**Project kick-off: tracked transfer cart**

We're starting a radio-controlled electric transfer cart on tracks. Riggers jack up one end of a machine tool, drive the cart under it and lower the load on to it. Two plain skates, packed to the same height, carry the other end. Our dealers want tracks because floor joints and cable covers stop small wheels.

**Work.** The cart carries 10 t. Under that load it must turn on the spot, on concrete with a friction of up to 0.8, while the machine above keeps its own heading. Turns are short, about a quarter turn at a time. Straight ahead it should do at least 5 m/min. The supply is 48 V, to suit the chargers that our dealers stock. Rated drive power is 3 kW in all, and a charge must last 30 minutes at that power.

**Size.** It has to stay within 950 by 950 mm on the floor and 310 mm from floor to load, with 25 mm clear between the tracks. Mass is limited to 300 kg, so that a light workshop crane can load it.

**Site.** It works in halls and yards, in wet grit. If the radio fails, it stops and holds. A stop on the cart and one on the remote must each cut the drives without relying on software. A dead cart must be freed by hand and pulled out. A dealer must be able to change a worn track with hand tools, without opening the hull.

**Business.** We expect 120 a year. The works cost should stay under €9,000, for a list price near €18,000. We weld and machine steel. Our lathe turns up to 300 mm across, and there's no money for casting patterns or press dies.

Please come back with a layout, the load cases behind it, and a plain list of whatever you can't yet prove.

# The design

**1. The turn on the spot sizes the drive**

- The cart and its load weigh about 100.5 kN. I put four road wheels a side at 130 mm pitch, with the tracks 700 mm apart, so the wheels stand on average 130 mm ahead of or behind the turning axis.
- Skidding takes 0.8 × 100.5 × 0.13 = 10.5 kN m. Over 0.7 m that is 14.9 kN a track, and at the sprocket's 57.3 mm pitch radius 855 N m. With 85 N m for rolling and track losses, I design for 940 N m a sprocket.
- A quarter turn moves each track 0.35 × π/2 = 0.55 m, about 6 s at full speed. The motors may exceed their rating for that long.

**2. The load keeps its heading on a free swivel**

- The hull steers by skidding under a free plate. A powered turntable would need a third motor, gearbox and controller channel, and the cost aim leaves no room for them.
- A plain bearing ring of the same 262 mm diameter would drag with 0.15 × 98.1 × 0.131 = 1.9 kN m, which adds about 160 N m to each sprocket. I buy a sealed crossed roller ring instead.
- Two bars, 250 mm apart, lie over the ring's race. If 10 t first touches one bar's end, 166 mm out, the tilt is 98.1 × 0.166 = 16.3 kN m against the ring's 20. The weight is 98 kN against 300.
- The swivel plate is 384 mm across, too large for our lathe, so it is laser-cut and milled.

**3. Two drives that don't fit end to end**

- Each side has a 1,500 W motor, a 50:1 planetary gearbox and two spur stages, 21 to 35 and 17 to 39 teeth. The ratio is 50 × 35/21 × 39/17 = 191.
- That gives 4.77 × 191 × 0.885 = 807 N m rated, and 1,210 at the controller's current limit. The pivot's 940 lies between.
- From drive plate to brake a drive is 385 mm long. Two in line need 770, but there are 550 mm between the walls, and only 676 if the cart grew to 950 wide.
- Both spur stages therefore have 84 mm centres. The right motor lies in line with its sprocket and the left one 158 mm behind it, and both sides use the same gears, bell and gearbox.
- In a pivot the gearbox gives 940/3.82 = 246 N m, about 260 with gear losses, against its 330. Its pinion puts 260/0.0315/cos 20° = 8.8 kN on the output bearings, rated at 10 kN.
- The sprocket shaft is 42CrMo4. Its weakest section is 35.3 mm across with a 13 mm bore, where 940 N m makes 111 MPa of torsion. I take 27 kN from both track runs; 21 mm out, that bends it to 134 MPa. Its fatigue strength at the shoulder's fillet has yet to be worked out.
- The same pull puts 27 × 126/80.5 = 42 kN on the shaft's outer needle bearing, before tooth loads.
- On each side the inboard bearing bores and the gearbox's dowel holes are cut in one S355 drive plate, in one holding, because they set the gear centres. The outer bearings are carried by the side wall, in which two posts locate the plate.

**4. Wheels under a low deck**

- Springs would need height and travel, so the stub axles are rigid. Each wheel carries 100.5/8 = 12.6 kN at rest, on two 30206 taper roller bearings.
- The wheels run on steel wear rings, 4 mm thick. Each ring's lip stops on the wheel's face, and its other end is crimped on a taper.
- The idler slides in a fork in the side wall, and an M16 jack screw tensions the belt. Two runs of 16 kN, 67.5 mm outboard, twist the fork with 2.2 kN m. Grooves in the axle's foot take that by shape, and a stringer stiffens the upper prong.

**5. A hull from plate**

- Castings need patterns, so the hull is laser-cut S355: a 15 mm deck and side walls, and 10 mm ribs and end walls.
- The swivel's boss lies on both ribs. Its bearing seat is cut after welding, so weld distortion doesn't reach it.
- The deck, fender and wall seams are continuous, to keep grit off the gears. The belly cover has a drain in each bay.
- The front cover lies on a 2 mm foam gasket. Screws at its corners alone would stand 440 mm apart, and the 3 mm cover would bow off the gasket between them, so two more hold its middle.
- Slings round the hull can slip, so the deck has four M12 threads for removable eye bolts, which come with the cart. If two opposite bolts carry all 270 kg, the heavier loaded one takes about 150, against the 240 that it may carry at 45°. Set screws plug the threads in use.
- A towing eye is welded on the front wall at each side of the cover, close in line with the side wall. Rolling and track losses alone take 2 × 85/0.0573 = 3,000 N, and the gearing and the load's two skates add to that. Each eye is therefore laid out for 20 kN, the rating of the 2 t shackle that fits it. That makes 42 MPa beside the hole, and 180 at the root if the pull comes from 45° to one side.

**6. Battery, stops and cables**

- The pack is 156 mm long in the direction of travel. The bay between the ribs is 155 and holds the controller, so the pack goes in a stainless box across the rear, which hangs on the rear wall and unplugs.
- Two motors take 72 A, and 108 A at the current limit, behind a 125 A fuse. The 60 Ah pack lasts 60/72 h = 50 minutes at rated power.
- The stop button and the receiver's stop relay are in series with the contactor's coil and the controller's enable. Either one cuts the drives and lets the brakes fall in.
- Each brake holds 4 × 191 = 764 N m at its sprocket, gear friction aside. Its hand release latches. The right lever, and a rod from the left one, lie behind the front cover.
- Motor cables pass through bushed holes in the front rib. No cable inside the cart crosses a moving joint.

**7. How the pieces are made**

- Hull, guards: laser-cut and welded; wall bores are finished from outside after welding.
- Wheels, spacers, housings, posts: turned C45. Axles: turned 42CrMo4.
- Gears and layshafts: 16MnCr5, hobbed, case-hardened, then ground where they run.
- Box: 2 mm stainless sheet, cut, folded and TIG-welded.
- Bought: tracks, motors, brakes, gearboxes, bearings, slewing ring, seals, screws, eye bolts, battery and electrics other than the control board.

**8. Order of assembly and service**

1. Weld the hull upside down on its deck, then finish its seats.
2. Bolt on the slewing ring from above, then the plate with its bars from below.
3. Fit sockets and bushes. Lift in the left drive, then the right, through the belly; plug in the sprocket shafts from outside.
4. Screw in the axles and slide the idler axles into their forks.
5. Stand the sprocket, wheels and idler loose in each belt, slide them on together, bolt, tension, and add the guard.
6. Fit the controller tray, belly cover and front cover, and plug the deck's eye-bolt threads.
7. Hang the box, fit board and battery, plug in, and close the lid.

A track comes off the same way: six guard screws, one shaft bolt, five hub bolts and a slackened jack screw.

**9. Check against the brief**

- 10 t: missed off centre, where the swivel's boss would yield; centred, to be tested. A wheel presses 12.6 kN on 60 by about 34 mm of belt, or 6 MPa. That is high for rubber, so the belt's steel cross bars must spread it, and the supplier must confirm it.
- Turning at a friction of 0.8: to be tested. The torque is there, 940 against 1,210 N m, or 1,050 at the lower current limit that the gearbox needs. But it is 16 % over the motors' rating, the outer needle bearing isn't confirmed, and the axles must be made thicker first.
- Heading kept: to be tested. The swivel is free, but its drag under 10 t isn't known. The ring's supplier must state it, and it must stay below what the load's two skates resist.
- Floor joints and cable covers: missed. The rigid axles share the load evenly only on a flat floor, so on a cover a few wheels carry far more than 12.6 kN each, and the end axles have no strength to spare for that.
- Speed: met, 15.7 rpm × 0.36 m = 5.65 m/min.
- 48 V and 3 kW: met, by a 48 V pack and 2 × 1,500 W. The pack charges at 54.6 V and 12 A, so we must ask the dealers whether their chargers give that.
- 30 minutes: 50 by calculation; to be tested.
- Floor size: met, 856 by 824 mm over towing eyes, screw heads and track keepers.
- Height: met, 278 mm; the boss's stiffening may take some of the 32 mm left.
- Clearance: met, 32.7 mm under the belly screws, about 30 with the belt pressed in.
- Mass: the budget is 235 kg, but the pieces add up to an estimated 270. Both are under 300, but the thicker axles and the stiffened boss must fit into the 30 left; weigh the first cart. The crane lifts it by the four eye bolts.
- Loss of radio, and the remote's stop: to be tested. The circuit bypasses the cart's processor, but the receiver's supplier must confirm that its stop relay drops out without relying on software.
- The cart's own stop: met by the circuit, but missed under a wide load, which covers the button. Only the remote's stop serves then, so the cart needs a second button in series, on a lead that reaches the load's edge, with slack for a quarter turn, and is kept clear of the tracks. What holds the lead up has to be worked out, since that much slack can sag to the floor, where a track would catch it.
- Freeing by hand: met, behind six cover screws.
- Pulling out: to be tested. The pull has to turn the 191:1 gearing backwards. Measure it under load; it must stay below the 20 kN of one towing eye.
- Wet grit: missed. The seams are welded, and the hubs and the front cover sealed, but the belly cover has no gasket. It must get one, and it also needs a seat and screws across both ends, where it would gape; 2 mm under it still leaves about 28 mm clear. The front seat has to be worked out: the right brake's lever passes 4 mm behind the front wall as its drive is lifted in, which leaves no room for a welded one. The battery box's lid has no gasket either, and needs one.
- Track change: met, with the hull closed and the cart jacked up.
- €9,000: not costed. The free swivel, the shared drive parts and the welded plate serve it. Quotes and our own hours at 120 a year have to be added up before release.
- Workshop: met. None of our pieces needs a pattern or a press die, and the largest turned one, the sprocket, is about 125 mm across, against 300.

Weak spots, all still open:

- At the current limit the gearbox carries about 335 N m against 330, and its output bearings 11.3 kN against 10. The limit must come down from 1.5 to 1.3 times the motors' rating, for about 290 N m and 9.8 kN; the gearbox's supplier must confirm the latter.
- An end axle is estimated at 160 MPa in a pivot, against a fatigue limit of 164. A break could make the load lurch, so the axles must be thicker, worked out for the wheel loads on a cable cover too; their bearings may need a larger bore, but must stay at 62 mm outside, since the wheel's groove leaves only 6 mm around them.
- The sprocket shaft's fatigue strength at its shoulder's fillet has yet to be worked out.
- The outer needle bearing's 42 kN needs its supplier's word.
- So does the slewing ring with 98 kN and 16.3 kN m at once, since its ratings hold for each load alone.
- The idler's fork is worked out for 16 kN a run. With the slack run's pull that the 27 kN at the sprocket includes, the tight run reaches about 22 kN, and the stiffened prong about 215 MPa. Pull on the first fork to confirm it. Two such runs also bend the idler's axle to about 450 MPa at its 30 mm bearing shoulder, 27 mm from the belt's middle, so that axle must be thicker too.
- The crimp's hold is unproven; push a ring off the first wheel.
- With 10 t set down 110 mm off centre, I expect local yielding under the swivel's boss. The load must be centred. Riggers can't always manage that, so the boss needs stiffening all round, worked out for 10 t at a bar's end, 166 mm out in any direction; the motor leads pass 5 mm below it, so it must grow upward.

The model that follows doesn't have the second stop button, the seals of belly cover and box lid, the thicker axles, the stiffened boss or the lower current limit. All five hold up its release.

design.py (build123d, millimetres) builds the pieces and their assembly, and ends with product, the parts list, where each made piece names the folder of its shop programs. Its other words: bodies: what moves as one, the first standing still; joins: how the copies of a body hold; joints: a tree, each at 0 in the pose drawn; couples: gears, screws, belts and cables; rolls: how it runs on the floor; cables: drawn only; order: each copy with the way it comes from, and how far; show: about six seconds of the product at work; along: threaded on before the wire is fixed; carries: the load of its use; yearly: how many are made in a year; spec: the ratings, loads, sizes and flows of such a product; drives: what moves each axis; tools: tool points with their payload; unit: two parts of one bought reducer or screw; tolerances: datums, sizes and fits that matter, by piece. Part 1 of 4:

FILE: design.py
"""Tracked electric transfer cart: a radio-controlled 10 t machine skate with a free swivel plate.

x points forward, y to the left, z up; the swivel stands at x = y = 0. Sizes named _Y are distances from the centre plane.
"""
import math

from build123d import *


SIDES = (-1, 1)  # right, left

# Deck and hull
DECK_Z, DECK_T, DECK_EDGE = 205, 15, 2
DECK_REAR, CLIP_X, DECK_FRONT = -247, 268, 385
DECK_Y, NOSE_Y, SEAM_Y = 390, 298, 245
LIFT_THREAD, LIFT_HOLES = 12, [(x, s * 215) for x in (-215, 330) for s in SIDES]  # for removable eye bolts; plugged in use
FENDER_T, STRIP_T, STRIP_L, STRIP_W = 3, 0.5, 500, 136
HULL_Y, WALL_T, END_T = 290, 15, 10
INNER_Y = HULL_Y - WALL_T
HULL_BOTTOM, HULL_TOP, FENDER_Z = 38, DECK_Z - DECK_T, DECK_Z - FENDER_T
NOSE_X, CHIN, NOSE_BEVEL = 370, 24, 4
TAIL_X, TAIL_Z, TAIL_CLIP, TAIL_BEVEL = -355, 170, 22, 2  # the fork that carries the idler
STRINGER_X, STRINGER_W, STRINGER_T = -345, 28, 20  # stiffens the fork's upper prong against the track's pull
STRINGER_Z = TAIL_Z - STRINGER_T
SILL_X, SILL_Z, SILL_W, SILL_Y = -335, 42, 20, 175  # the gusset on its lower prong
REAR_RIB_X, FRONT_RIB_X, RIB_T, RIB_TOP = -100, 65, 10, 186
RIB_HOLE_D, RIB_HOLE_Z, MOTOR_WAY_Y, SUPPLY_WAY_Y = 60, 128, 58, 190
WELD_GAP, BEAD = 0.3, 5
EDGE_BREAK = 0.4  # taken off the cut edges that a hand meets, on plates and sheets too large to tumble; they are drawn square
BELLY_T, BELLY_LIP, BELLY_SCREW_X = 2, 34, (-235, -130, 0, 130, 300)
BELLY_SCREW_Y = HULL_Y - WALL_T / 2
DRAIN_D, DRAIN_X = 8, (-170, -20, 220)  # one in each bay
COVER_W, COVER_H, COVER_T, COVER_Z, COVER_SEAL = 470, 120, 3, 124, 2
COVER_SCREWS = [(y, z) for y in (-220, 0, 220) for z in (-53, 53)]  # from the cover's middle
TOW_EYE, TOW_HOLE = (50, 60, 40), (26, 18)  # length, height at foot and nose; the hole's distance from the wall, and its diameter
WINDOW = (400, 88)  # opening behind the front cover, for greasing the gears and releasing the brakes
NAMEPLATE, NAMEPLATE_T, RIVETS = (185, 90), 1, (173, 78)

# Track: 100 x 40 x 39 links
TRACK_Y, TRACK_W, LINKS = 350, 100, 39
CARCASS, CORD, TREAD = 9, 4.3, 5  # the cords lie CORD above the inner face
BAR_L, BLOCK_GAP = 13, 28
LUG_H, LUG_L, LUG_W, SLOT_W = 11, 14, 7, 14  # the horns of the steel cross bars
GROOVE_W = SLOT_W + 2 * LUG_W + 2  # in wheels and sprockets; the rest of their width bears on the cross bars

# Wheels
WHEEL_D, WHEEL_W, WHEEL_PITCH = 102, 94, 130
WHEEL_Z = TREAD + CARCASS + WHEEL_D / 2
WHEEL_X = [(k - 1.5) * WHEEL_PITCH for k in range(4)]
WHEEL_Y, RIM_W = TRACK_Y - WHEEL_W / 2, (WHEEL_W - GROOVE_W) / 2
TYRE_BORE, TYRE_LIP, TYRE_LIP_D, TYRE_GRIP = 94, 2, 90, 0.09
TYRE_CRIMP = (1, 3)  # depth and length of the taper beside the wheel's groove, on which the tyre's inner end is closed
GROOVE_D = 74  # clears the guide lugs
DISH_D, DISH_FLOOR_D, DISH_Z, WEB_HOLE_D = 84, 72, 81, 40
DISH_HOLE_D, DISH_HOLE_R, DISH_HOLE_DEPTH = 6, 27.5, 3  # blind, so that the bearings stay sealed
WHEEL_BEARING, CUP_W, BEARING_T = (30, 62, 16), 14, 17.25  # taper roller bearing 30206, a pair back to back
CONE_Z = (20, 74)  # the cones' back faces, from the wheel's inboard face
CUP_Z = (CONE_Z[0] + BEARING_T - CUP_W, CONE_Z[1] - BEARING_T + CUP_W)  # the cups' front faces
CAGE_ROOM_D, CAGE_ROOM = 58, 4  # kept free before each cup; the 30206's cage needs 57 by 3
WEB_Z, WHEEL_CLIP_Z, WHEEL_SEAL_Z = CONE_Z[1] + 1, CUP_Z[0] - CAGE_ROOM, 3
WHEEL_SEAL = (45, 62, 7)  # DIN 3760
BEARING_GRIP = 0.02  # taken off the seat of an outer ring (N7) or a drawn cup (N6)
CLIP_T, CLIP_GROOVE_D, CLIP_GROOVE_W, CLIP_W, CLIP_LUG = 2, 65, 2.15, 5.5, 7.3  # DIN 472, 62 bore
CAP_D, CAP_T = 36, 13
O_RING, O_GROOVE_D, O_GROOVE_Z = (35, 2.5), 35.8, (2, 5.2)  # squeezed 16 % in the wheel's web
SLIP = 0.03  # taken off a shaft or spigot that slides into its bore
AXLE_PILOT_D, AXLE_FLATS, AXLE_COLLAR_D, AXLE_NECK_D = 32, 50, 56, 38
AXLE_FILLET = 1  # at the bearing's shoulder: the largest that a 30206 takes
AXLE_THREAD, AXLE_PITCH, AXLE_END, AXLE_RELIEF = 30, 1.5, -40, 3
AXLE_BOSS_D, AXLE_BOSS_L, AXLE_RECESS = 46, 37, (33, 3)
AXLE_CORE_D, AXLE_TAP = AXLE_THREAD - AXLE_PITCH, 28  # the tap goes so far behind the wall
UNDERCUT_D, UNDERCUT_Z = 30.5, (23, 32)  # drill and tap run out in it, before the boss's closed end
IDLER_X, IDLER_Z, TAKE_UP = -297, 104, (-10, 20)  # it slides so far back and forward; past 7 the rear road wheel must be off
SLIDE_D, SLIDE_X, SLIDE_H, SLIDE_LIP, SLIDE_T = 110, (-45, 25), 60, 11, 12  # the foot of the idler's axle, from its axis
SLIDE_PLAY, FORK_MOUTH = 0.4, 3
TRACK_CLEAR = 3  # between the foot's outboard collar and the track's edge, which runs round it
SLIDE_COLLAR_D = WHEEL_D - 2 * TRACK_CLEAR
FORK_X = IDLER_X + SLIDE_X[1] + TAKE_UP[1]
JACK, JACK_Z, JACK_THREAD = (16, 120), 96, 32  # low enough for a socket to pass under the box

# Track guard
GUARD_Y, GUARD_T, GUARD_X, GUARD_Z, GUARD_GAP = 383, 5, (-236, 250), (104, 152), 3
KEEPER_X, KEEPER_T = [(k - 1) * WHEEL_PITCH for k in range(3)], 15
KEEPER_Y, KEEPER_Z, KEEPER_BAR, KEEPER_TIP_Y, KEEPER_BEVEL = 412, (118, 181), 9, 368, 15
ARM_TOP, LEG_W, LEG_Z, KEEPER_SCREW_Z = 138, 18, 62, (73, 92)

# Sprocket and its shaft
SPROCKET_X, SPROCKET_Z, SPROCKET_TEETH = 300, 102, 9
ROOT_R, TIP_R, TOOTH_ROOT, TOOTH_TIP, TOOTH_W, TOOTH_FILLET = 53, 62.5, 24, 13, 10, 8.5
SPROCKET_W, HUB_D, SPROCKET_DISH = 78, 80, (64, 84)  # a drum on each side of the teeth carries the track
SPROCKET_Y, HUB_Y = TRACK_Y - SPROCKET_W / 2, (329, 368)
SPLINE_PLAY, RUN_OUT = 0.08, 12
SHAFT_FILLET = 1.25  # where the drive shaft's reliefs meet its shoulders; it lies within the hubs' lead-in
# Involute splines: teeth, module, pressure angle; then shift, addendum and root clearance in modules
SHAFT_SPLINE, LAY_SPLINE = ((teeth, 1, 25, 0, 1, 0.25) for teeth in (38, 30))
GEARBOX_SPLINE = (14, 2, 30, 0.45, 0.45, 0.1)  # DIN 5480 32 x 2 x 14
SHAFT_COLLAR_D, SHAFT_WASHER_D, SHAFT_WASHER_T, TIE_BOLT = 48, 58, 6, (12, 160)
NUT_FLANGE, NUT_SPIGOT, NUT_NOSE = (57, 4), 4, (34, 12)  # its flange passes the gear bearing's rollers, 57.5 inside
HOUSING_D, HOUSING_L, HOUSING_PILOT, HOUSING_BORE = 76, 37, (66, 16.5), 56  # the pilot ends on the gear's thrust washer, with 0.5 of end float
HOUSING_FLANGE, HOUSING_PCD, HOUSING_PLAY = (120, 7), 98, 0.04
NEEDLE_BEARING, NEEDLE_Z, SHAFT_SEAL = (45, 62, 25), 2, (48, 62, 7)  # NKI45/25 and a DIN 3760 seal
CLIP_Z = NEEDLE_Z + NEEDLE_BEARING[2]

# Two spur stages and the drive plate
# Both stages have the same centres, so the right motor lies in line with its sprocket and the left one behind: each has the hull's whole width.
MODULE, BACKLASH, MESH_ANGLE = 3, 0.15, 160
PINION_TEETH, LAY_GEAR_TEETH, LAY_TEETH, GEAR_TEETH = 21, 35, 17, 39
CENTRES = MODULE * (GEAR_TEETH + LAY_TEETH) / 2
SHAFT_ANGLE = MESH_ANGLE + 6 * 360 / GEAR_TEETH  # a gap of the sprocket faces the road wheel
LAY_X = SPROCKET_X + CENTRES * math.cos(math.radians(MESH_ANGLE))
LAY_Z = SPROCKET_Z + CENTRES * math.sin(math.radians(MESH_ANGLE))
MOTOR_X = {-1: SPROCKET_X, 1: 2 * LAY_X - SPROCKET_X}
PLATE_Y, PLATE_T = 216, 20
GEAR_BEARING, GEAR_BEARING_LIP = (50, 80, 16), 72  # NJ1010; its inner ring's rib lies toward the gear, and takes the inward thrust
GEAR_WASHER = (45, 65, 1)  # AS4565, between gear and bearing housing; it takes the outward thrust
GEAR_FACE, GEAR_PILOT_L, GEAR_SHOULDER_D = (22, 56), 10, 57  # from the drive plate's inboard face
LAY_BEARING, THRUST_WASHER = (40, 47, 20), (40, 60, 1)  # HN4020 in the plate, BK4020 in the wall, and AS4060
LAY_SEAT_D = LAY_BEARING[1] - BEARING_GRIP
WALL_BEARING_Y, WALL_BEARING_DEPTH = INNER_Y - 1, 17.3  # its needles lie within the wall, and its closed end stands out of it
LAY_FACE, LAY_END, LAY_FLOAT = 57, WALL_BEARING_Y + WALL_BEARING_DEPTH - 0.5 - PLATE_Y, 0.2
LAY_GEAR_Y, LAY_GEAR_W, LAY_HUB_D = 187, 22, 56
PINION_FACE, PINION_HUB_D, END_WASHER_D, END_WASHER_T = (10, 34), 48, 38, 7
POSTS = [(-57, -49), (-142, 23), (-38, 66), (46, 61)]  # from the sprocket's axis; the first two locate the plate on the wall
POST_D, POST_SPIGOT, POST_SEAT, AXLE_POST_SPIGOT = 25, (18, 3), 3, (38, 8)
POST_L = INNER_Y + POST_SEAT - PLATE_Y - PLATE_T
RETAINER_T, RETAINER_R, RETAINER_SCREW_R = 3, (36, 54), 47
RETAINER_ANGLES = [MESH_ANGLE + 180 + a for a in (-75, 0, 75)]
BELL_D, BELL_L, BELL_BORE, BELL_FLOOR, BELL_WINDOW_D, BELL_GRIP = 124, 50, 73, 19, 115, 8
BELL_SCREW_R, BELL_SCREW_ANGLES, BELL_SINK, DOWEL_ANGLES, DOWEL = 51, (20, 100, 260, 340), 9, (75, 285), (8, 20)
DOWEL_DEPTH, DOWEL_SLOT = DOWEL[1] / 2 + 1, 10  # in the bell; the second dowel lies in a slot that points at the first

# Gearbox, motor and brake
GEARBOX_D, GEARBOX_L, GEARBOX_PILOT, GEARBOX_PCD, GEARBOX_RATIO = 115, 148, (80, 4), 100, 50
GEARBOX_COLLAR = (45, 10)
MOTOR_FLANGE, MOTOR_FLANGE_T, MOTOR_PILOT, MOTOR_PCD = 110, 10, (95, 3), 130
MOTOR_D, MOTOR_L, MOTOR_SHAFT, MOTOR_KEY = 104, 135, (19, 35), (6, 6, 25)
OUTLET, OUTLET_R = (24, 22, 38), 65
BRAKE_D, BRAKE_L, BRAKE_PCD, BRAKE_KEY, BRAKE_OUTLET_R = 100, 32, 86, (5, 5, 10), 57
LEVER_Z, LEVER_R, LEVER_THREAD = -24, 66, 10
ROD_D, ROD_BEND, ROD_X, ROD_Z = 6, 10, (224, 360), (169, 145)  # from the left brake over the right gearbox to the front opening
ROD_NUT, ROD_THREAD = (10, 3), 15  # the rod's lock nut, across flats and high, and the length of its thread
SET_SCREW_Z = 20 - GEARBOX_L  # in the gearbox's input hub, over the motor's key
GEARBOX_Y = PLATE_Y - BELL_L
MOTOR_Y = GEARBOX_Y - GEARBOX_L
BRAKE_Y = MOTOR_Y - MOTOR_L
MOTOR_RPM, MOTOR_NM, OVERLOAD, EFFICIENCY = 3000, 4.77, 1.5, 0.885  # the controller's current limit sets the overload
RATIO = GEARBOX_RATIO * LAY_GEAR_TEETH / PINION_TEETH * GEAR_TEETH / LAY_TEETH

# Swivel
SWIVEL_D, SWIVEL_T, SWIVEL_Z, SWIVEL_ANGLE, SWIVEL_EDGE = 384, 20, 223, -10, 2
RING_R, RING_DEPTH = [30 + 12.5 * k for k in range(12)], 1.5
LOAD_BAR, LOAD_BAR_Y, BAR_SCREW_X, BAR_SINK = (220, 20, 35), 125, 80, 11
SLEW_RING, SLEW_RACE_D, SLEW_STEP, RECESS = (216, 315, 25), 262, 4, 2  # the inner ring stands SLEW_STEP higher
SLEW_PCD, SLEW_SINK, SLEW_ROLLER = (236, 294), 9, 8
SLEW_Z = SWIVEL_Z + RECESS - SLEW_RING[2] - SLEW_STEP
BOSS_D, BOSS_BORE, BOSS_T = 330, 268, 20
LUG_Y, BOSS_LUG = 121, 24  # two lugs in the boss, by which the welded hull is hoisted, and drawn down on the machine's table
BOSS_Z = SLEW_Z + RECESS - BOSS_T

# Battery box
BOX_REAR, BOX_Y, BOX_Z, BOX_TOP, BOX_T = -424, 387, 115, 236, 2
BOX_IN_Y, FLOOR_Z = BOX_Y - BOX_T, BOX_Z + BOX_T
ARCH_X, ARCH_Y, ARCH_Z = -380, 243, 176
LID_LIP, LID_TAB_X, LID_TAB_H, RELIEF = 12, (-290, -256), 26, 2
TUB_LIP, LIP_SCREW_Z, LIP_SCREW_Y = 22, 128, (-300, -100, 100, 300)
END_SCREW, HANGER_SCREW, HANGER_T = (-270, 219), (-297, 196), 3
BOX_SCREWS = [(y, z) for y in (-130, 130) for z in (135, 172)]
KEYHOLE_D, KEYHOLE_DROP = 16, 12  # the box hangs on its two upper screws until all four are tight
POWER_SOCKET, SIGNAL_SOCKET, SOCKET_PITCH = ((-208, 141), 32), ((-178, 170), 16), 1.5  # in the rear wall: place and thread
REST_BAR, REST_BAR_Y = (10, 70), 276
PANEL, PANEL_T, PANEL_AT = (66, 158), 2, (-302, -289)
BUTTONS, LAMPS, STOP_AT, GAUGE_AT = [(-314, -322), (-314, -292)], [(-284, -290), (-321, -252)], (-293, -262), (-302, -233)
BUTTON_D, LAMP_D, STOP_D, GAUGE_D, DEVICE_DEPTH = 12, 8, 16, 22, 32
ISOLATOR_AT, ISOLATOR_BODY, ISOLATOR_SCREWS, SOCKET_D = (-402, 144), (24, 32, 34), 44, 22

# Electrics
BATTERY, BATTERY_AT, BATTERY_SCREWS = (156, 380, 112), (-335, 32), (70, 398)
BATTERY_PLUS_X, TERMINAL_L, FUSE_L = -396, 8, 24
BOARD, BOARD_T, BOARD_AT, BOARD_SCREWS, STANDOFF = (80, 128), 1.6, (-333, -314), (70, 118), 8
BOARD_Z = ARCH_Z + STANDOFF
PLUG_H, PLUG_L, PLUG_OUT, PLUG_PITCH = 6, 14, 5, 2.5  # JST XH
PIN_ASIDE = PLUG_PITCH / 2
BOARD_PLUGS = {  # name: ways, place of the mouth on the board's edge, direction in which it faces; no two are alike
    "Supply": (2, (-40, -47), 180), "Receiver": (5, (40, 14), 0), "Hull": (8, (0, 64), 90), "Panel": (12, (-40, 10), 180)}
RECEIVER, RECEIVER_R, RECEIVER_AT, RECEIVER_PLAY = (54, 32, 14), 3, (PANEL_AT[0], -348), 0.4  # under the plastic panel, in a window of the lid
TRAY, TRAY_X, TRAY_T, TRAY_Z, TRAY_WINDOW, TRAY_SCREWS, TRAY_BAR = (124, 466), -28, 4, 153, (76, 170), (90, 440), (25, 10)
CONTROLLER, CONTROLLER_SCREWS, FOOT_T = (116, 180, 50), (100, 196), 4
PORT_Z, HALL_Y, PHASE_Y, BRAKE_PORT_Y = 133, MOTOR_WAY_Y - 18, MOTOR_WAY_Y, MOTOR_WAY_Y + 17
POWER_Z, SIGNAL_Z, PLUS_X, MINUS_X, SIGNAL_X = 121, 139, -4, -36, -60
CONTACTOR, CONTACTOR_Y, CONTACTOR_EARS = (44, 44, 56), -185, [(-29, 12), (29, -12)]
RESISTOR, RESISTOR_AT, RESISTOR_EARS = (16, 28, 14), (-18, -132), [(-12, -9), (12, 9)]
PHASE_PLUG_D, SIGNAL_PLUG_D, BRAKE_PLUG_D, PLUG_REACH, PLUG_DEPTH = 20, 12, 10, 18, 6
POWER_PLUG, SOCKET_L, POLE_GAP, LEAD_D = (30, 38), 18, 14, 8.5

# ISO metric threads and screw heads
PITCH = {3: 0.5, 4: 0.7, 5: 0.8, 6: 1, 8: 1.25, 10: 1.5, 12: 1.75, 16: 2}
TAP_DRILL = {3: 2.5, 4: 3.3, 5: 4.2, 6: 5, 8: 6.8, 10: 8.5, 12: 10.2, 16: 14}
CLEAR = {3: 3.4, 4: 4.5, 5: 5.5, 6: 6.6, 8: 9, 10: 11, 12: 13, 16: 17}
CAP_HEAD = {4: 7, 5: 8.5, 6: 10, 8: 13, 10: 16}
CLINCH = {3: (4.2, 6.3, 1.5), 4: (5.4, 7.9, 2), 5: (6.4, 8.7, 2), 6: (8.7, 11, 4)}  # shank, body, height
COUNTERSINK = {8: 18}
DRILL_POINT = 140
DEPTH = {"axle": 18, "layshaft": 17, "bell": 18, "belly": 12, "bar": 20, "swivel": 11, "retainer": 12}  # of blind threads

BASE = (Align.CENTER, Align.CENTER, Align.MIN)
HANG = (Align.CENTER, Align.CENTER, Align.MAX)


# ---------------------------------------------------------------- sketches and features

def polar(r, angle):
    return r * math.cos(math.radians(angle)), r * math.sin(math.radians(angle))


def circle_of(pcd, count, start=0):
    return [polar(pcd / 2, start + 360 * k / count) for k in range(count)]


def corners_of(size, centre=(0, 0)):
    return [(centre[0] + i * size[0] / 2, centre[1] + j * size[1] / 2) for i in SIDES for j in SIDES]


def outline(*points, plane=Plane.XY):
    """A polygon through (x, y) or (x, y, corner radius)."""
    face = Face(Wire.make_polygon([p[:2] for p in points]))
    if face.normal_at().Z < 0:
        face = -face
    for x, y, r in (p for p in points if len(p) == 3):
        face = face.fillet_2d(r, [face.vertices().sort_by_distance((x, y, 0))[0]])
    return plane * face


def symmetric(*half):
    """A polygon from its right half, listed from the bottom up."""
    return outline(*half, *[(-p[0], *p[1:]) for p in reversed(half)])


def half_section(*points):
    """The section of a turned piece through (diameter, z) or (diameter, z, chamfer), to be revolved about z."""
    spots, path = [Vector(p[0] / 2, 0, p[1]) for p in points], []
    for k, (spot, p) in enumerate(zip(spots, points)):
        neighbours = (spots[k - 1], spots[(k + 1) % len(spots)])
        path += [spot + (n - spot).normalized() * p[2] for n in neighbours] if len(p) == 3 else [spot]
    return Face(Wire.make_polygon(path))


def folded(points, t, r, plane):
    """The section of a bent sheet along its mid-line, with inside radius r."""
    spots = [Vector(p) for p in points]
    ways = [(b - a).normalized() for a, b in zip(spots, spots[1:])]
    left, right = [], []
    for spot, a, b in zip(spots, ways[:1] + ways, ways + ways[-1:]):
        turn = a.cross(b).Z
        shift = Vector(-a.Y - b.Y, a.X + b.X) * (t / 2 / (1 + a.dot(b)))
        for edge, side in ((left, 1), (right, -1)):
            p = spot + shift * side
            edge.append((p.X, p.Y, r if turn * side > 0 else r + t) if abs(turn) > 1e-6 else (p.X, p.Y))
    return outline(*left, *reversed(right), plane=plane)


def drill_depth(d, depth):
    """Depth of the full tap drill under a blind thread."""
    return depth + 2 * PITCH[d]


def tapped(d, depth):
    """The room of a blind tapped hole that runs down from z = 0."""
    core, floor = TAP_DRILL[d], drill_depth(d, depth)
    tip = floor + core / 2 / math.tan(math.radians(DRILL_POINT / 2))
    return Solid.revolve(half_section((0, 0), (d, 0), (d, -depth), (core, -depth), (core, -floor), (0, -tip)), 360, Axis.Z)


def facing(point, way):
    """A place at point whose z points along way."""
    return Plane(origin=point, z_dir=way).location


def ring(bore, outside, height, edge=0.5):
    with BuildPart() as part:
        revolve(half_section((bore, 0, edge), (outside, 0, edge), (outside, height, edge), (bore, height, edge)), Axis.Z)
    return part.part


def hexagon(flats, height):
    with BuildPart(mode=Mode.PRIVATE) as part:
        with BuildSketch():
            RegularPolygon(flats / 2, 6, major_radius=False)
        extrude(amount=height)
    return part.part


def bore_room(d, height, lead=0.5):
    """The room of a through bore with a lead-in at each end."""
    return Solid.revolve(half_section((0, 0), (d + 2 * lead, 0), (d, lead), (d, height - lead), (d + 2 * lead, height), (0, height)), 360, Axis.Z)


def shoulder_corner(shaft, z):
    """The inside corner at the foot of the shoulder at z."""
    return shaft.edges().filter_by(GeomType.CIRCLE).filter_by_position(Axis.Z, z - 0.1, z + 0.1).sort_by(SortBy.RADIUS)[0]


def involute_outline(teeth, pitch_r, pressure, thickness, root_r, tip_r):
    """Teeth of that thickness on the pitch circle, with one on +x."""
    base_r = pitch_r * math.cos(math.radians(pressure))
    involute = lambda r: math.tan(math.acos(base_r / r)) - math.acos(base_r / r)
    half = lambda r: math.degrees(thickness / (2 * pitch_r) + involute(pitch_r) - involute(max(r, base_r)))
    start = max(base_r, root_r)
    radii = [start + (tip_r - start) * (k / 5) ** 1.5 for k in range(6)]
    edges, step = [], 360 / teeth
    for mid in (k * step for k in range(teeth)):
        for side in SIDES:
            edges.append(Edge.make_spline([Vector(polar(r, mid + side * half(r))) for r in radii]))
            if start > root_r:
                edges.append(Edge.make_line(polar(root_r, mid + side * half(start)), polar(start, mid + side * half(start))))
        edges.append(Edge.make_three_point_arc(*[polar(tip_r, mid + k * half(tip_r)) for k in (-1, 0, 1)]))
        edges.append(Edge.make_three_point_arc(*[polar(root_r, mid + a) for a in (half(start), step / 2, step - half(start))]))
    return Face(Wire.combine(edges)[0])


def gear_outline(teeth):
    pitch_r = MODULE * teeth / 2
    return involute_outline(teeth, pitch_r, 20, math.pi * MODULE / 2 - BACKLASH, pitch_r - 1.25 * MODULE, pitch_r + MODULE)


def spline_sizes(size):
    """The diameters of a spline: the shaft's root, the hub's bore, the shaft's tip and the hub's root."""
    teeth, module, _, shift, addendum, clearance = size
    return [module * (teeth + 2 * (shift + height)) for height in (-addendum - clearance, -addendum, addendum, addendum + clearance)]


def spline_relief(size):
    return spline_sizes(size)[0] - 0.2


def spline_outline(size, hub=False):
    (teeth, module, pressure, shift, *_), (root, _, tip, hub_root) = size, spline_sizes(size)
    thickness = module * (math.pi / 2 + 2 * shift * math.tan(math.radians(pressure))) + (SPLINE_PLAY if hub else 0)
    return involute_outline(teeth, module * teeth / 2, pressure, thickness, root / 2, (hub_root if hub else tip) / 2)


def spline_end(size, end, shoulder):
    """The splined end of a shaft that runs from z = end to its shoulder, with a relief there for the hob."""
    tip, relief = spline_sizes(size)[2], spline_relief(size)
    way = math.copysign(1, shoulder - end)
    stop = shoulder - way * RUN_OUT
    with BuildPart(mode=Mode.PRIVATE) as part:
        extrude(Pos(0, 0, end) * spline_outline(size), abs(stop - end), dir=(0, 0, way))
        revolve(half_section((tip - 2, end), (tip + 2, end), (tip + 2, end + 2 * way)), Axis.Z, mode=Mode.SUBTRACT)
        revolve(half_section((0, stop), (relief, stop), (relief, shoulder), (0, shoulder)), Axis.Z)
    return part.part


def spline_bore(size, low, high):
    """The room of a broached spline, with a lead-in at each end."""
    with BuildPart(mode=Mode.PRIVATE) as room:
        extrude(Pos(0, 0, low) * spline_outline(size, hub=True), high - low, dir=(0, 0, 1))
        add(Pos(0, 0, low) * bore_room(spline_sizes(size)[1], high - low, 1))
    return room.part


def wrap(circles):
    """The tight loop round circles (x, y, r), listed anticlockwise: for each, the directions in which the loop meets and leaves it."""
    normals = []
    for (x0, y0, r0), (x1, y1, r1) in zip(circles, circles[1:] + circles[:1]):
        normals.append(math.degrees(math.atan2(y1 - y0, x1 - x0) - math.acos((r0 - r1) / math.hypot(x1 - x0, y1 - y0))))
    return [(a, a + (b - a) % 360) for a, b in zip(normals[-1:] + normals, normals)]


def loop(circles, grow=0):
    """The wire of that loop, grow further out."""
    arcs = [[Vector(x, y) + Vector(polar(r + grow, t)) for t in (a, (a + b) / 2, b)] for (x, y, r), (a, b) in zip(circles, wrap(circles))]
    return Wire([e for arc, nxt in zip(arcs, arcs[1:] + arcs[:1]) for e in (Edge.make_three_point_arc(*arc), Edge.make_line(arc[2], nxt[0]))])


# ---------------------------------------------------------------- hull

DECK_HALF = [(DECK_REAR, SEAM_Y), (CLIP_X, SEAM_Y), (CLIP_X, DECK_Y + 2, 2), (DECK_FRONT, NOSE_Y, 5)]
DECK_NOSE = [(x, -y) for x, y, _ in DECK_HALF[2:]] + [(x, y) for x, y, _ in DECK_HALF[:1:-1]]
DECK_BEVELS = [DECK_NOSE, *[[(x, s * y) for x, y in DECK_HALF[:2]][::-s] for s in SIDES]]  # round the nose, and along each fender's seam


def make_deck():
    with BuildPart() as deck:
        extrude(outline(*DECK_HALF, *[(p[0], -p[1], *p[2:]) for p in reversed(DECK_HALF)]), DECK_T)
        Hole((BOSS_D + WELD_GAP) / 2)
        with Locations(*LIFT_HOLES):
            Hole(LIFT_THREAD / 2)
        for a, b in (pair for edge in DECK_BEVELS for pair in zip(edge, edge[1:])):
            way = (Vector(b) - Vector(a)).normalized()
            across = Plane(origin=(*a, DECK_T), x_dir=(-way.Y, way.X, 0), z_dir=way)
            extrude(outline((-1, -DECK_EDGE - 1), (DECK_EDGE + 1, 1), (-1, 1), plane=across), math.dist(a, b), dir=way, mode=Mode.SUBTRACT)
    return deck.part


POST_HOLES = [(SPROCKET_X + x, SPROCKET_Z + z) for x, z in POSTS]
AXLE_HOLES = [(x, WHEEL_Z) for x in WHEEL_X]
DRIVE_BORES = [(*AXLE_HOLES[-1], AXLE_PILOT_D), (LAY_X, LAY_Z, LAY_SEAT_D), (SPROCKET_X, SPROCKET_Z, HOUSING_PILOT[0])]
POST_SEATS = [(*at, POST_D + (k > 1)) for k, at in enumerate(POST_HOLES)] + [(*AXLE_HOLES[-1], AXLE_BOSS_D + 1)]
HOUSING_HOLES = [(SPROCKET_X + x, SPROCKET_Z + z) for x, z in circle_of(HOUSING_PCD, 6)]
KEEPER_HOLES = [(x, z) for x in KEEPER_X for z in KEEPER_SCREW_Z]


def side_wall_outline():
    low, high = (IDLER_Z + s * (SLIDE_H + SLIDE_PLAY) / 2 for s in SIDES)
    step = CLIP_X - WELD_GAP
    return outline((TAIL_X + TAIL_CLIP, HULL_BOTTOM, 10), (NOSE_X - CHIN, HULL_BOTTOM, 6), (NOSE_X, HULL_BOTTOM + CHIN), (NOSE_X, HULL_TOP),
                   (step, HULL_TOP), (step, FENDER_Z - BEAD), (step - BEAD, FENDER_Z), (DECK_REAR, FENDER_Z), (DECK_REAR, TAIL_Z), (TAIL_X, TAIL_Z, 10),
                   (TAIL_X, high + FORK_MOUTH), (TAIL_X + FORK_MOUTH, high), (FORK_X, high, 3), (FORK_X, low, 3), (TAIL_X + FORK_MOUTH, low), (TAIL_X, low - FORK_MOUTH),
                   (TAIL_X, HULL_BOTTOM + TAIL_CLIP))


def make_right_side_wall():
    """z = 0 is its inner face. The drive's bores and its posts' seats are placed in one holding; the seats and the fork's prongs are sized from the outer face."""
    with BuildPart() as wall:
        extrude(side_wall_outline(), WALL_T)
        for z, way in ((0, 1), (WALL_T, -1)):
            bevel = outline((TAIL_X - 1, z - way), (TAIL_X + TAIL_BEVEL + 1, z - way), (TAIL_X - 1, z + way * (TAIL_BEVEL + 1)), plane=Plane.XZ)
            extrude(bevel, DECK_Z, dir=(0, 1, 0), mode=Mode.SUBTRACT)
        for x, z, d in DRIVE_BORES:
            add(Pos(x, z) * bore_room(d, WALL_T), mode=Mode.SUBTRACT)
        for x, z, d in POST_SEATS:
            with Locations((x, z)):
                Cylinder(d / 2, POST_SEAT, align=BASE, mode=Mode.SUBTRACT)
        with Locations(*[(x, z, WALL_T) for x, z in AXLE_HOLES[:-1]]):
            CounterSinkHole(AXLE_PILOT_D / 2, AXLE_PILOT_D / 2 + 0.5, counter_sink_angle=90)
        for holes, d in ((HOUSING_HOLES + KEEPER_HOLES, 8), (POST_HOLES, CLEAR[12])):
            with Locations(*holes):
                Hole(d / 2)
        with Locations(*[facing((x, HULL_BOTTOM, WALL_T / 2), (0, -1, 0)) for x in BELLY_SCREW_X]):
            add(tapped(6, DEPTH["belly"]), mode=Mode.SUBTRACT)
    return wall.part


def make_left_side_wall():
    right = make_right_side_wall()
    with BuildPart() as wall:
        mirror(right, Plane.XY.offset(WALL_T / 2))
    return wall.part


def make_axle_boss():
    """Welded inside the wall, and then tapped in line with the wall's hole; z points inboard, to its closed end."""
    (recess, depth), (end, floor) = AXLE_RECESS, UNDERCUT_Z
    with BuildPart() as boss:
        revolve(half_section((recess, 0), (AXLE_BOSS_D, 0, 0.5), (AXLE_BOSS_D, AXLE_BOSS_L, 1), (0, AXLE_BOSS_L), (0, floor), (UNDERCUT_D, floor),
                             (UNDERCUT_D, end), (AXLE_THREAD, end), (AXLE_THREAD, depth), (recess, depth)), Axis.Z)
    return boss.part


# The upper end of a wall or rib that crosses the hull, clipped for the fender's seam
CROSS_TOP = [(INNER_Y, FENDER_Z), (SEAM_Y + BEAD, FENDER_Z), (SEAM_Y + WELD_GAP, FENDER_Z - BEAD), (SEAM_Y + WELD_GAP, HULL_TOP)]


def rib(x, foot):
    """Notched for the swivel's boss, which lies on it."""
    outer = math.ceil(math.sqrt((BOSS_D / 2) ** 2 - (abs(x) - RIB_T / 2) ** 2))
    inner = math.floor(math.sqrt((BOSS_BORE / 2) ** 2 - (abs(x) + RIB_T / 2) ** 2)) - BEAD
    with BuildPart() as part:
        extrude(symmetric(*foot, *CROSS_TOP, (outer, HULL_TOP), (outer, BOSS_Z), (inner, BOSS_Z), (inner - 10, RIB_TOP)), RIB_T)
        with Locations(*[(s * y, RIB_HOLE_Z) for s in SIDES for y in (MOTOR_WAY_Y, SUPPLY_WAY_Y)]):
            Hole(RIB_HOLE_D / 2)
    return part.part


def make_rear_rib():
    return rib(REAR_RIB_X, [(INNER_Y, HULL_BOTTOM)])


def make_front_rib():
    """It is welded along the bosses of the third pair of axles and across their closed ends, and takes their moment."""
    y, top = INNER_Y - AXLE_BOSS_L, WHEEL_Z + AXLE_BOSS_D / 2 + WELD_GAP
    return rib(FRONT_RIB_X, [(y, HULL_BOTTOM), (y, top), (INNER_Y, top)])


def make_rear_wall():
    with BuildPart() as wall:
        extrude(symmetric((INNER_Y, HULL_BOTTOM), *CROSS_TOP), END_T)
        with Locations(*[(s * INNER_Y, STRINGER_Z + STRINGER_T / 2) for s in SIDES]):
            Box(2 * (STRINGER_W + WELD_GAP), STRINGER_T + WELD_GAP, END_T, align=BASE, mode=Mode.SUBTRACT)
        with Locations(*BOX_SCREWS):
            Hole(8 / 2)
        for at, d in (POWER_SOCKET, SIGNAL_SOCKET):
            with Locations(at):
                Hole(d / 2)
    return wall.part


def make_front_wall():
    with BuildPart() as wall:
        extrude(symmetric((HULL_Y, HULL_BOTTOM + CHIN), (HULL_Y, HULL_TOP)), END_T)
        chamfer(wall.edges().filter_by(Axis.Y).group_by(Axis.Z)[-1], NOSE_BEVEL)
        with BuildSketch(), Locations((0, COVER_Z)):
            RectangleRounded(*WINDOW, 12)
        extrude(amount=END_T, mode=Mode.SUBTRACT)
        with Locations(*[(y, COVER_Z + z) for y, z in COVER_SCREWS]):
            Hole(8 / 2)
    return wall.part


def make_stringer():
    """From the tail, through the rear wall, to the rear rib; y = 0 is its middle."""
    half, end = STRINGER_W / 2, REAR_RIB_X - RIB_T / 2
    with BuildPart() as stringer:
        extrude(outline((STRINGER_X, -half), (end, -half), (end, half), (STRINGER_X, half)), STRINGER_T)
    return stringer.part


def make_tail_sill():
    """Between the fork and the rear wall; its origin is the corner where they meet."""
    x, y = SILL_X - DECK_REAR, SILL_Y - INNER_Y
    with BuildPart() as sill:
        extrude(outline((-BEAD, 0), (x, 0), (x, -SILL_W, 10), (-BEAD, y), (0, y), (0, -BEAD)), WALL_T)
    return sill.part


def make_tray_bar():
    ends = (REAR_RIB_X + RIB_T / 2, FRONT_RIB_X - RIB_T / 2)
    with BuildPart() as bar:
        with Locations((sum(ends) / 2 - TRAY_X, 0)):
            Box(ends[1] - ends[0], *TRAY_BAR, align=BASE)
        with GridLocations(TRAY_SCREWS[0], 0, 2, 1):
            Hole(6 / 2)
    return bar.part


FENDER_L, FENDER_W = CLIP_X - DECK_REAR, DECK_Y - SEAM_Y


def make_fender():
    """It butts on the deck, and is welded tight to it from below. Its origin is the middle of the top's outer edge; the flange is on +y."""
    mid = FENDER_T / 2
    with BuildPart() as fender:
        extrude(folded([(-FENDER_W, -mid), (-mid, -mid), (-mid, -DECK_T)], FENDER_T, FENDER_T, Plane.YZ), FENDER_L / 2, both=True)
    return fender.part


def make_warning_strip():
    with BuildPart() as strip:
        with BuildSketch():
            RectangleRounded(STRIP_L, STRIP_W, 2)
        extrude(amount=STRIP_T)
    return strip.part


BELLY_HOLES = [(x, s * BELLY_SCREW_Y) for s in SIDES for x in BELLY_SCREW_X]
BELLY_KNEE = NOSE_X - CHIN + BELLY_T / 2 * math.tan(math.radians(22.5))  # on the sheet's mid-line


def make_belly_cover():
    mid, (run, rise) = BELLY_T / 2, polar(BELLY_LIP, 45)
    with BuildPart() as cover:
        extrude(folded([(DECK_REAR, mid), (BELLY_KNEE, mid), (BELLY_KNEE + run, mid + rise)], BELLY_T, BELLY_T, Plane.XZ), HULL_Y, both=True)
        with Locations(*BELLY_HOLES):
            Hole(CLEAR[6] / 2)
        with Locations(*[(x, 0) for x in DRAIN_X]):
            Hole(DRAIN_D / 2)
    return cover.part


def make_front_cover():
    with BuildPart() as cover:
        with BuildSketch():
            RectangleRounded(COVER_W, COVER_H, 4)
        extrude(amount=COVER_T)
        for holes, d in ((COVER_SCREWS, CLEAR[8]), (corners_of(RIVETS), 3.1)):
            with Locations(*holes):
                Hole(d / 2)
    return cover.part


def make_front_gasket():
    """Stuck to the front cover, round the window."""
    with BuildPart() as gasket:
        with BuildSketch():
            RectangleRounded(COVER_W, COVER_H, 4)
            RectangleRounded(*WINDOW, 12, mode=Mode.SUBTRACT)
        extrude(amount=COVER_SEAL)
        with Locations(*COVER_SCREWS):
            Hole(CLEAR[8] / 2)
    return gasket.part


def make_tow_eye():
    """Welded on the front wall, beside its bevel; x = 0 is the wall's face. It takes a 2 t shackle."""
    (length, foot, nose), (x, d) = TOW_EYE, TOW_HOLE
    with BuildPart() as eye:
        extrude(outline((0, -foot / 2), (length, -nose / 2, 15), (length, nose / 2, 15), (0, foot / 2)), WALL_T)
        with Locations((x, 0)):
            Hole(d / 2)
    return eye.part


def make_nameplate():
    with BuildPart() as plate:
        with BuildSketch():
            RectangleRounded(*NAMEPLATE, 2)
        extrude(amount=NAMEPLATE_T)
        with Locations(*corners_of(RIVETS)):
            Hole(3.1 / 2)
    return plate.part


def make_guard_plate():
    with BuildPart() as plate:
        with BuildSketch():
            add(outline((GUARD_X[0], GUARD_Z[0]), (GUARD_X[1], GUARD_Z[0], 5), (GUARD_X[1], GUARD_Z[1], 10), (GUARD_X[0], GUARD_Z[1], 10)))
            with Locations(*[(x, WHEEL_Z) for x in WHEEL_X]):
                Circle(WHEEL_D / 2 + GUARD_GAP, mode=Mode.SUBTRACT)
            with Locations((SPROCKET_X, SPROCKET_Z)):
                Circle(ROOT_R + GUARD_GAP, mode=Mode.SUBTRACT)
            with Locations(*[(x, GUARD_Z[0]) for x in KEEPER_X]):
                Rectangle(KEEPER_T + WELD_GAP, 2 * (ARM_TOP - GUARD_Z[0]), mode=Mode.SUBTRACT)
        extrude(amount=GUARD_T)
    return plate.part


def make_keeper():
    """Its arm passes under the upper run, and its hook closes round the track's edge. Its leg is screwed on from outside, between the wheels."""
    face, (low, top), throat, leg = GUARD_Y + GUARD_T, KEEPER_Z, KEEPER_Y - KEEPER_BAR, HULL_Y + LEG_W
    with BuildPart() as keeper:
        extrude(outline((HULL_Y, LEG_Z), (leg, LEG_Z, 2), (leg, GUARD_Z[0], 4), (face, GUARD_Z[0]), (face, low), (KEEPER_Y - KEEPER_BEVEL, low, 6), (KEEPER_Y, low + KEEPER_BEVEL, 12),
                        (KEEPER_Y, top - KEEPER_BEVEL + 5, 12), (KEEPER_Y - KEEPER_BEVEL + 5, top, 12), (KEEPER_TIP_Y, top, 2), (KEEPER_TIP_Y, top - KEEPER_BAR, 2),
                        (throat, top - KEEPER_BAR, 4), (throat, GUARD_Z[1] - 2, 4), (face, GUARD_Z[1] - 2), (face, ARM_TOP), (HULL_Y, ARM_TOP)), KEEPER_T)
        with Locations(*[facing((leg, z, KEEPER_T / 2), (1, 0, 0)) for z in KEEPER_SCREW_Z]):
            Hole(CLEAR[8] / 2, LEG_W)
    return keeper.part


# ---------------------------------------------------------------- running gear; z points outboard

def wheel_body(d, lip, taper=(1, 1)):
    """A twin-rim wheel of diameter d whose faces stand lip inside the wheel's width, with its bearing seat and dish; the rims taper toward the groove."""
    seat, top, (drop, run) = WHEEL_BEARING[1] - BEARING_GRIP, WHEEL_W - lip, taper
    flank = [(d, RIM_W - run), (d - 2 * drop, RIM_W), (GROOVE_D, RIM_W)]
    with BuildPart() as wheel:
        revolve(half_section((seat, lip, 1), (d, lip, 1), *flank, *[(across, WHEEL_W - z) for across, z in reversed(flank)], (d, top, 1),
                             (DISH_D, top), (DISH_FLOOR_D, DISH_Z), (WEB_HOLE_D, DISH_Z, 1), (WEB_HOLE_D, WEB_Z), (CAGE_ROOM_D, WEB_Z),
                             (CAGE_ROOM_D, CUP_Z[1]), (seat, CUP_Z[1])), Axis.Z)
        with Locations((0, 0, WHEEL_CLIP_Z)):
            Cylinder(CLIP_GROOVE_D / 2, CLIP_GROOVE_W, align=HANG, mode=Mode.SUBTRACT)
    return wheel.part


DISH_HOLES = circle_of(2 * DISH_HOLE_R, 4, 45)


def make_road_wheel():
    with BuildPart() as wheel:
        add(wheel_body(TYRE_BORE + TYRE_GRIP, TYRE_LIP, TYRE_CRIMP))
        with Locations(*[(x, y, DISH_Z) for x, y in DISH_HOLES]):
            Cylinder(DISH_HOLE_D / 2, DISH_HOLE_DEPTH, align=HANG, mode=Mode.SUBTRACT)
    return wheel.part


def make_idler():
    return wheel_body(WHEEL_D, 0)


def make_tyre(crimped=True):
    """A wear ring, held both ways: its lip stops on the wheel's face, and a bead on its other end is crimped flush, which closes the bore on the wheel's taper."""
    drop, run = TYRE_CRIMP
    closed = [(WHEEL_D, RIM_W, 1), (TYRE_BORE - 2 * drop, RIM_W), (TYRE_BORE, RIM_W - run)]
    bead = [(WHEEL_D, RIM_W - run), (WHEEL_D + 2 * drop, RIM_W, 1), (TYRE_BORE, RIM_W, 0.5)]
    with BuildPart() as tyre:
        revolve(half_section((TYRE_LIP_D, 0, 0.5), (WHEEL_D, 0, 1), *(closed if crimped else bead), (TYRE_BORE, TYRE_LIP), (TYRE_LIP_D, TYRE_LIP)), Axis.Z)
    return tyre.part


WHEEL_FACE = WHEEL_Y - HULL_Y
AXLE_SHOULDER, AXLE_L = WHEEL_FACE + CONE_Z[0], WHEEL_FACE + CONE_Z[1] - 0.5
AXLE_TAIL, RELIEF_D, COLLAR_T = -WALL_T + 1, AXLE_THREAD - 1.6 * AXLE_PITCH, WHEEL_FACE - 1


def spindle(*foot):
    """An axle with that section from its axis to its collar; z = 0 is the side wall's outer face."""
    seat, seal, land = WHEEL_BEARING[0] - 0.01, WHEEL_SEAL[0], WHEEL_FACE + WHEEL_SEAL_Z + WHEEL_SEAL[2] + 2
    with BuildPart() as part:
        revolve(half_section(*foot, (seal, COLLAR_T), (seal, land, 1.5), (AXLE_NECK_D, land), (AXLE_NECK_D, AXLE_SHOULDER, 0.5), (seat, AXLE_SHOULDER),
                             (seat, AXLE_L, 1), (0, AXLE_L)), Axis.Z)
        fillet(shoulder_corner(part, AXLE_SHOULDER), AXLE_FILLET)
        with Locations((0, 0, AXLE_L)):
            add(tapped(10, DEPTH["axle"]), mode=Mode.SUBTRACT)
    return part.part


def make_axle():
    """It is screwed in from outside, by a deep socket on its collar."""
    pilot, relief = AXLE_PILOT_D - SLIP, AXLE_TAIL - AXLE_RELIEF
    with BuildPart() as axle:
        add(spindle((0, AXLE_END), (AXLE_THREAD, AXLE_END, 1.2), (AXLE_THREAD, relief), (RELIEF_D, relief), (RELIEF_D, AXLE_TAIL), (pilot, AXLE_TAIL, 0.5), (pilot, 0),
                    (AXLE_COLLAR_D, 0), (AXLE_COLLAR_D, COLLAR_T, 1)))
        add(Pos(0, 0, AXLE_END) * hexagon(AXLE_FLATS, AXLE_L - AXLE_END), mode=Mode.INTERSECT)
    return axle.part


SLIDE_BACK, SLIDE_GROOVE = -WALL_T - SLIDE_T, (-WALL_T - SLIDE_PLAY / 2, SLIDE_PLAY / 2)


def slide_outline():
    (rear, front), top = SLIDE_X, SLIDE_H / 2 + SLIDE_LIP
    return outline((rear, SLIDE_LIP - top), (rear + SLIDE_LIP, -top), (front, -top, 4), (front, top, 4), (rear + SLIDE_LIP, top), (rear, top - SLIDE_LIP))


def idler_axle(hand):
    """Its foot is grooved to ride on both prongs of the fork, which take the track's moment as a couple; the jack screw passes through it."""
    jack = facing((SLIDE_X[0], hand * (JACK_Z - IDLER_Z), -WALL_T / 2), (-1, 0, 0))
    with BuildPart() as axle:
        add(spindle((0, SLIDE_BACK), (SLIDE_D, SLIDE_BACK), (SLIDE_D, 0), (SLIDE_COLLAR_D, 0), (SLIDE_COLLAR_D, COLLAR_T, 1)))
        extrude(Pos(0, 0, SLIDE_BACK) * slide_outline(), AXLE_L - SLIDE_BACK, mode=Mode.INTERSECT)
        with Locations(*[(0, s * (SLIDE_H / 2 + SLIDE_LIP), SLIDE_GROOVE[0]) for s in SIDES]):
            Box(SLIDE_D, 2 * SLIDE_LIP, SLIDE_GROOVE[1] - SLIDE_GROOVE[0], align=BASE, mode=Mode.SUBTRACT)
        with Locations(jack):
            Hole(JACK[0] / 2)
        with Locations(jack * Pos(0, 0, -JACK_THREAD)):
            Cylinder(CLEAR[JACK[0]] / 2, SLIDE_D, align=HANG, mode=Mode.SUBTRACT)
    return axle.part


def make_right_idler_axle():
    return idler_axle(1)


def make_left_idler_axle():
    return idler_axle(-1)


def make_inner_spacer():
    """It is faced to its pair of bearings, for an end play of 0.03 to 0.08."""
    return ring(WHEEL_BEARING[0] + 0.2, AXLE_NECK_D, CONE_Z[1] - CONE_Z[0] - 2 * WHEEL_BEARING[2])


def make_outer_spacer():
    return ring(WHEEL_BEARING[1] - 7, WHEEL_BEARING[1] - 0.2, CUP_Z[1] - CUP_Z[0] - 2 * CUP_W)


def make_abutment_ring():
    """It keeps the circlip away from the inboard bearing's cage."""
    return ring(CAGE_ROOM_D, WHEEL_BEARING[1] - 0.2, CAGE_ROOM, 0.3)


CAP_LAND_D = WEB_HOLE_D - 0.4


def make_hub_cap():
    """It clamps the cones, and its O-ring shuts the wheel's web."""
    (low, high), land = O_GROOVE_Z, DISH_Z - CONE_Z[1]
    with BuildPart() as cap:
        revolve(half_section((CLEAR[10], 0), (CAP_LAND_D, 0, 0.5), (CAP_LAND_D, low), (O_GROOVE_D, low), (O_GROOVE_D, high), (CAP_LAND_D, high), (CAP_LAND_D, land),
                             (CAP_D, land), (CAP_D, CAP_T, 3), (CLEAR[10], CAP_T)), Axis.Z)
    return cap.part

TRACK_WHEELS = [(SPROCKET_X, SPROCKET_Z, ROOT_R), (IDLER_X, IDLER_Z, WHEEL_D / 2), (WHEEL_X[0], WHEEL_Z, WHEEL_D / 2), (WHEEL_X[-1], WHEEL_Z, WHEEL_D / 2)]


def make_track():
    """Drawn in the side view, z across; windows take the sprocket's teeth, and paired lugs run in the wheels' grooves."""
    cords = loop(TRACK_WHEELS, CORD)
    first = math.radians((SHAFT_ANGLE - wrap(TRACK_WHEELS)[0][0]) % (360 / SPROCKET_TEETH)) * (ROOT_R + CORD)

    def station(link):
        """On the inner face: x along the track, y toward the wheels."""
        u = (first / cords.length + link / LINKS) % 1
        way = cords.tangent_at(u)
        return Plane(origin=cords.position_at(u) + Vector(-way.Y, way.X) * CORD, x_dir=way, z_dir=(0, 0, 1)).location

    bar = outline((-BAR_L / 2 - 1, 2 - CARCASS), (BAR_L / 2 + 1, 2 - CARCASS), (BAR_L / 2 - 1, -CARCASS - TREAD), (1 - BAR_L / 2, -CARCASS - TREAD))
    lug = outline((-LUG_L / 2, -2), (LUG_L / 2, -2), (LUG_L / 4, LUG_H), (-LUG_L / 4, LUG_H))
    window = outline((-TOOTH_ROOT / 2 - 4, 3), (TOOTH_ROOT / 2 + 4, 3), (TOOTH_TIP / 2, -CARCASS - 1), (-TOOTH_TIP / 2, -CARCASS - 1))
    span = lambda face, z, length: Solid.extrude(Pos(0, 0, z) * face, (0, 0, length))
    block = (TRACK_W - BLOCK_GAP) / 2
    link_bars = [span(bar, -TRACK_W / 2, TRACK_W), span(lug, SLOT_W / 2, LUG_W), span(lug, -SLOT_W / 2, -LUG_W)]
    side_blocks = [span(bar, s * BLOCK_GAP / 2, s * block) for s in SIDES]
    with BuildPart() as track:
        extrude(Face(loop(TRACK_WHEELS, CARCASS), [loop(TRACK_WHEELS)]), TRACK_W / 2, both=True)
        add([station(k) * span(window, 1 - SLOT_W / 2, SLOT_W - 2) for k in range(LINKS)], mode=Mode.SUBTRACT)
        add([station(k + 0.5) * s for k in range(LINKS) for s in link_bars] + [station(k) * s for k in range(LINKS) for s in side_blocks])
    return track.part


# ---------------------------------------------------------------- drive; z points outboard

TOOTH_Z, DRUM_W, HUB_Z = (SPROCKET_W - TOOTH_W) / 2, (SPROCKET_W - GROOVE_W) / 2, [y - SPROCKET_Y for y in HUB_Y]
SPROCKET_GROOVES = [(DRUM_W, TOOTH_Z), (SPROCKET_W - TOOTH_Z, SPROCKET_W - DRUM_W)]


def sprocket_outline():
    with BuildSketch() as teeth:
        Circle(ROOT_R)
        foot = math.sqrt(ROOT_R ** 2 - (TOOTH_ROOT / 2) ** 2)
        with PolarLocations(0, SPROCKET_TEETH):
            add(outline((foot - 1, -TOOTH_ROOT / 2 - 0.5), (TIP_R, -TOOTH_TIP / 2, 2), (TIP_R, TOOTH_TIP / 2, 2), (foot - 1, TOOTH_ROOT / 2 + 0.5)))
        fillet([v for v in teeth.vertices() if math.hypot(v.X, v.Y) < ROOT_R + 0.1], TOOTH_FILLET)
    return teeth.face()


def make_sprocket():
    """The inboard drum reaches over the bearing housing's nose; the track's lugs run between drums and teeth."""
    drum, (low, high), teeth = 2 * ROOT_R, HUB_Z, Pos(0, 0, TOOTH_Z) * sprocket_outline()
    with BuildPart() as sprocket:
        revolve(half_section((0, low), (HUB_D, low), (HUB_D, 0, 1), (drum, 0, 1), (drum, DRUM_W), (HUB_D, DRUM_W), (HUB_D, SPROCKET_W - DRUM_W), (drum, SPROCKET_W - DRUM_W),
                             (drum, SPROCKET_W, 2), (SPROCKET_DISH[1], SPROCKET_W), (SPROCKET_DISH[0], high), (0, high)), Axis.Z)
        extrude(teeth, TOOTH_W, dir=(0, 0, 1))
        add(spline_bore(SHAFT_SPLINE, low, high), mode=Mode.SUBTRACT)
    return sprocket.part


SHAFT_Z = (PLATE_Y + NUT_NOSE[1] + 1 - HULL_Y, HUB_Y[1] - 0.5 - HULL_Y)
SHAFT_STEP, SHAFT_COLLAR = PLATE_Y + GEAR_FACE[1] - GEAR_PILOT_L - HULL_Y, HUB_Y[0] - HULL_Y
SHAFT_SEATS = [(NEEDLE_BEARING[0] - SLIP, SHAFT_STEP, 0), (NEEDLE_BEARING[0] + 0.02, 0, CLIP_Z), (SHAFT_COLLAR_D, CLIP_Z, SHAFT_COLLAR)]  # diameter, from, to


def make_drive_shaft():
    """z = 0 is the side wall's outer face. One tie bolt, from outside, draws sprocket, shaft, gear and bearing together."""
    pilot, journal, collar = (seat[0] for seat in SHAFT_SEATS)
    with BuildPart() as shaft:
        revolve(half_section((0, SHAFT_STEP), (pilot, SHAFT_STEP, 0.5), (pilot, 0), (journal, 0), (journal, CLIP_Z), (collar, CLIP_Z, 0.5), (collar, SHAFT_COLLAR, 0.3), (0, SHAFT_COLLAR)), Axis.Z)
        add([spline_end(SHAFT_SPLINE, end, shoulder) for end, shoulder in zip(SHAFT_Z, (SHAFT_STEP, SHAFT_COLLAR))])
        fillet([shoulder_corner(shaft, z) for z in (SHAFT_STEP, SHAFT_COLLAR)], SHAFT_FILLET)
        Hole(CLEAR[TIE_BOLT[0]] / 2)
    return shaft.part


def make_shaft_washer():
    return ring(CLEAR[TIE_BOLT[0]], SHAFT_WASHER_D, SHAFT_WASHER_T)


GEAR_JOURNAL, LAY_JOURNAL = GEAR_BEARING[0] + 0.02, LAY_BEARING[0] - 0.01


def make_shaft_nut():
    """Pressed into the gear bearing's inner ring; it takes the tie bolt."""
    (flange, t), (nose, top), d = NUT_FLANGE, NUT_NOSE, TIE_BOLT[0]
    with BuildPart() as nut:
        revolve(half_section((d, -t), (flange, -t, 0.5), (flange, 0), (GEAR_JOURNAL, 0), (GEAR_JOURNAL, NUT_SPIGOT, 0.5), (nose, NUT_SPIGOT), (nose, top, 1), (d, top)), Axis.Z)
    return nut.part


def make_bearing_housing():
    (flange, t), pilot, seat = HOUSING_FLANGE, HOUSING_PILOT[0] - HOUSING_PLAY, NEEDLE_BEARING[1] - BEARING_GRIP
    with BuildPart() as housing:
        revolve(half_section((HOUSING_BORE, -HOUSING_PILOT[1], 0.5), (pilot, -HOUSING_PILOT[1], 1), (pilot, 0), (flange, 0, 0.5), (flange, t, 0.5), (HOUSING_D, t),
                             (HOUSING_D, HOUSING_L, 1), (seat, HOUSING_L, 1), (seat, NEEDLE_Z), (HOUSING_BORE, NEEDLE_Z)), Axis.Z)
        with Locations((0, 0, CLIP_Z)):
            Cylinder(CLIP_GROOVE_D / 2, CLIP_GROOVE_W, align=BASE, mode=Mode.SUBTRACT)
        with Locations(*[(x, y, t) for x, y in circle_of(HOUSING_PCD, 6)]):
            CounterSinkHole(CLEAR[8] / 2, COUNTERSINK[8] / 2, counter_sink_angle=90)
    return housing.part


GEAR_END, GEAR_STEP = NUT_SPIGOT + 0.5, GEAR_FACE[1] - GEAR_PILOT_L


def make_gear():
    """z = 0 is the drive plate's inboard face. The shaft's pilot centres it, and the spline drives."""
    teeth, pilot = Pos(0, 0, GEAR_FACE[0]) * gear_outline(GEAR_TEETH), NEEDLE_BEARING[0]
    with BuildPart() as gear:
        revolve(half_section((0, GEAR_END), (GEAR_JOURNAL, GEAR_END, 1), (GEAR_JOURNAL, GEAR_BEARING[2]), (GEAR_SHOULDER_D, GEAR_BEARING[2]), (GEAR_SHOULDER_D, GEAR_FACE[0]), (0, GEAR_FACE[0])), Axis.Z)
        extrude(teeth, GEAR_FACE[1] - GEAR_FACE[0], dir=(0, 0, 1))
        revolve(half_section((0, GEAR_STEP), (pilot, GEAR_STEP), (pilot, GEAR_FACE[1] - 1), (pilot + 2, GEAR_FACE[1]), (0, GEAR_FACE[1])), Axis.Z, mode=Mode.SUBTRACT)
        add(spline_bore(SHAFT_SPLINE, GEAR_END, GEAR_STEP), mode=Mode.SUBTRACT)
    return gear.part
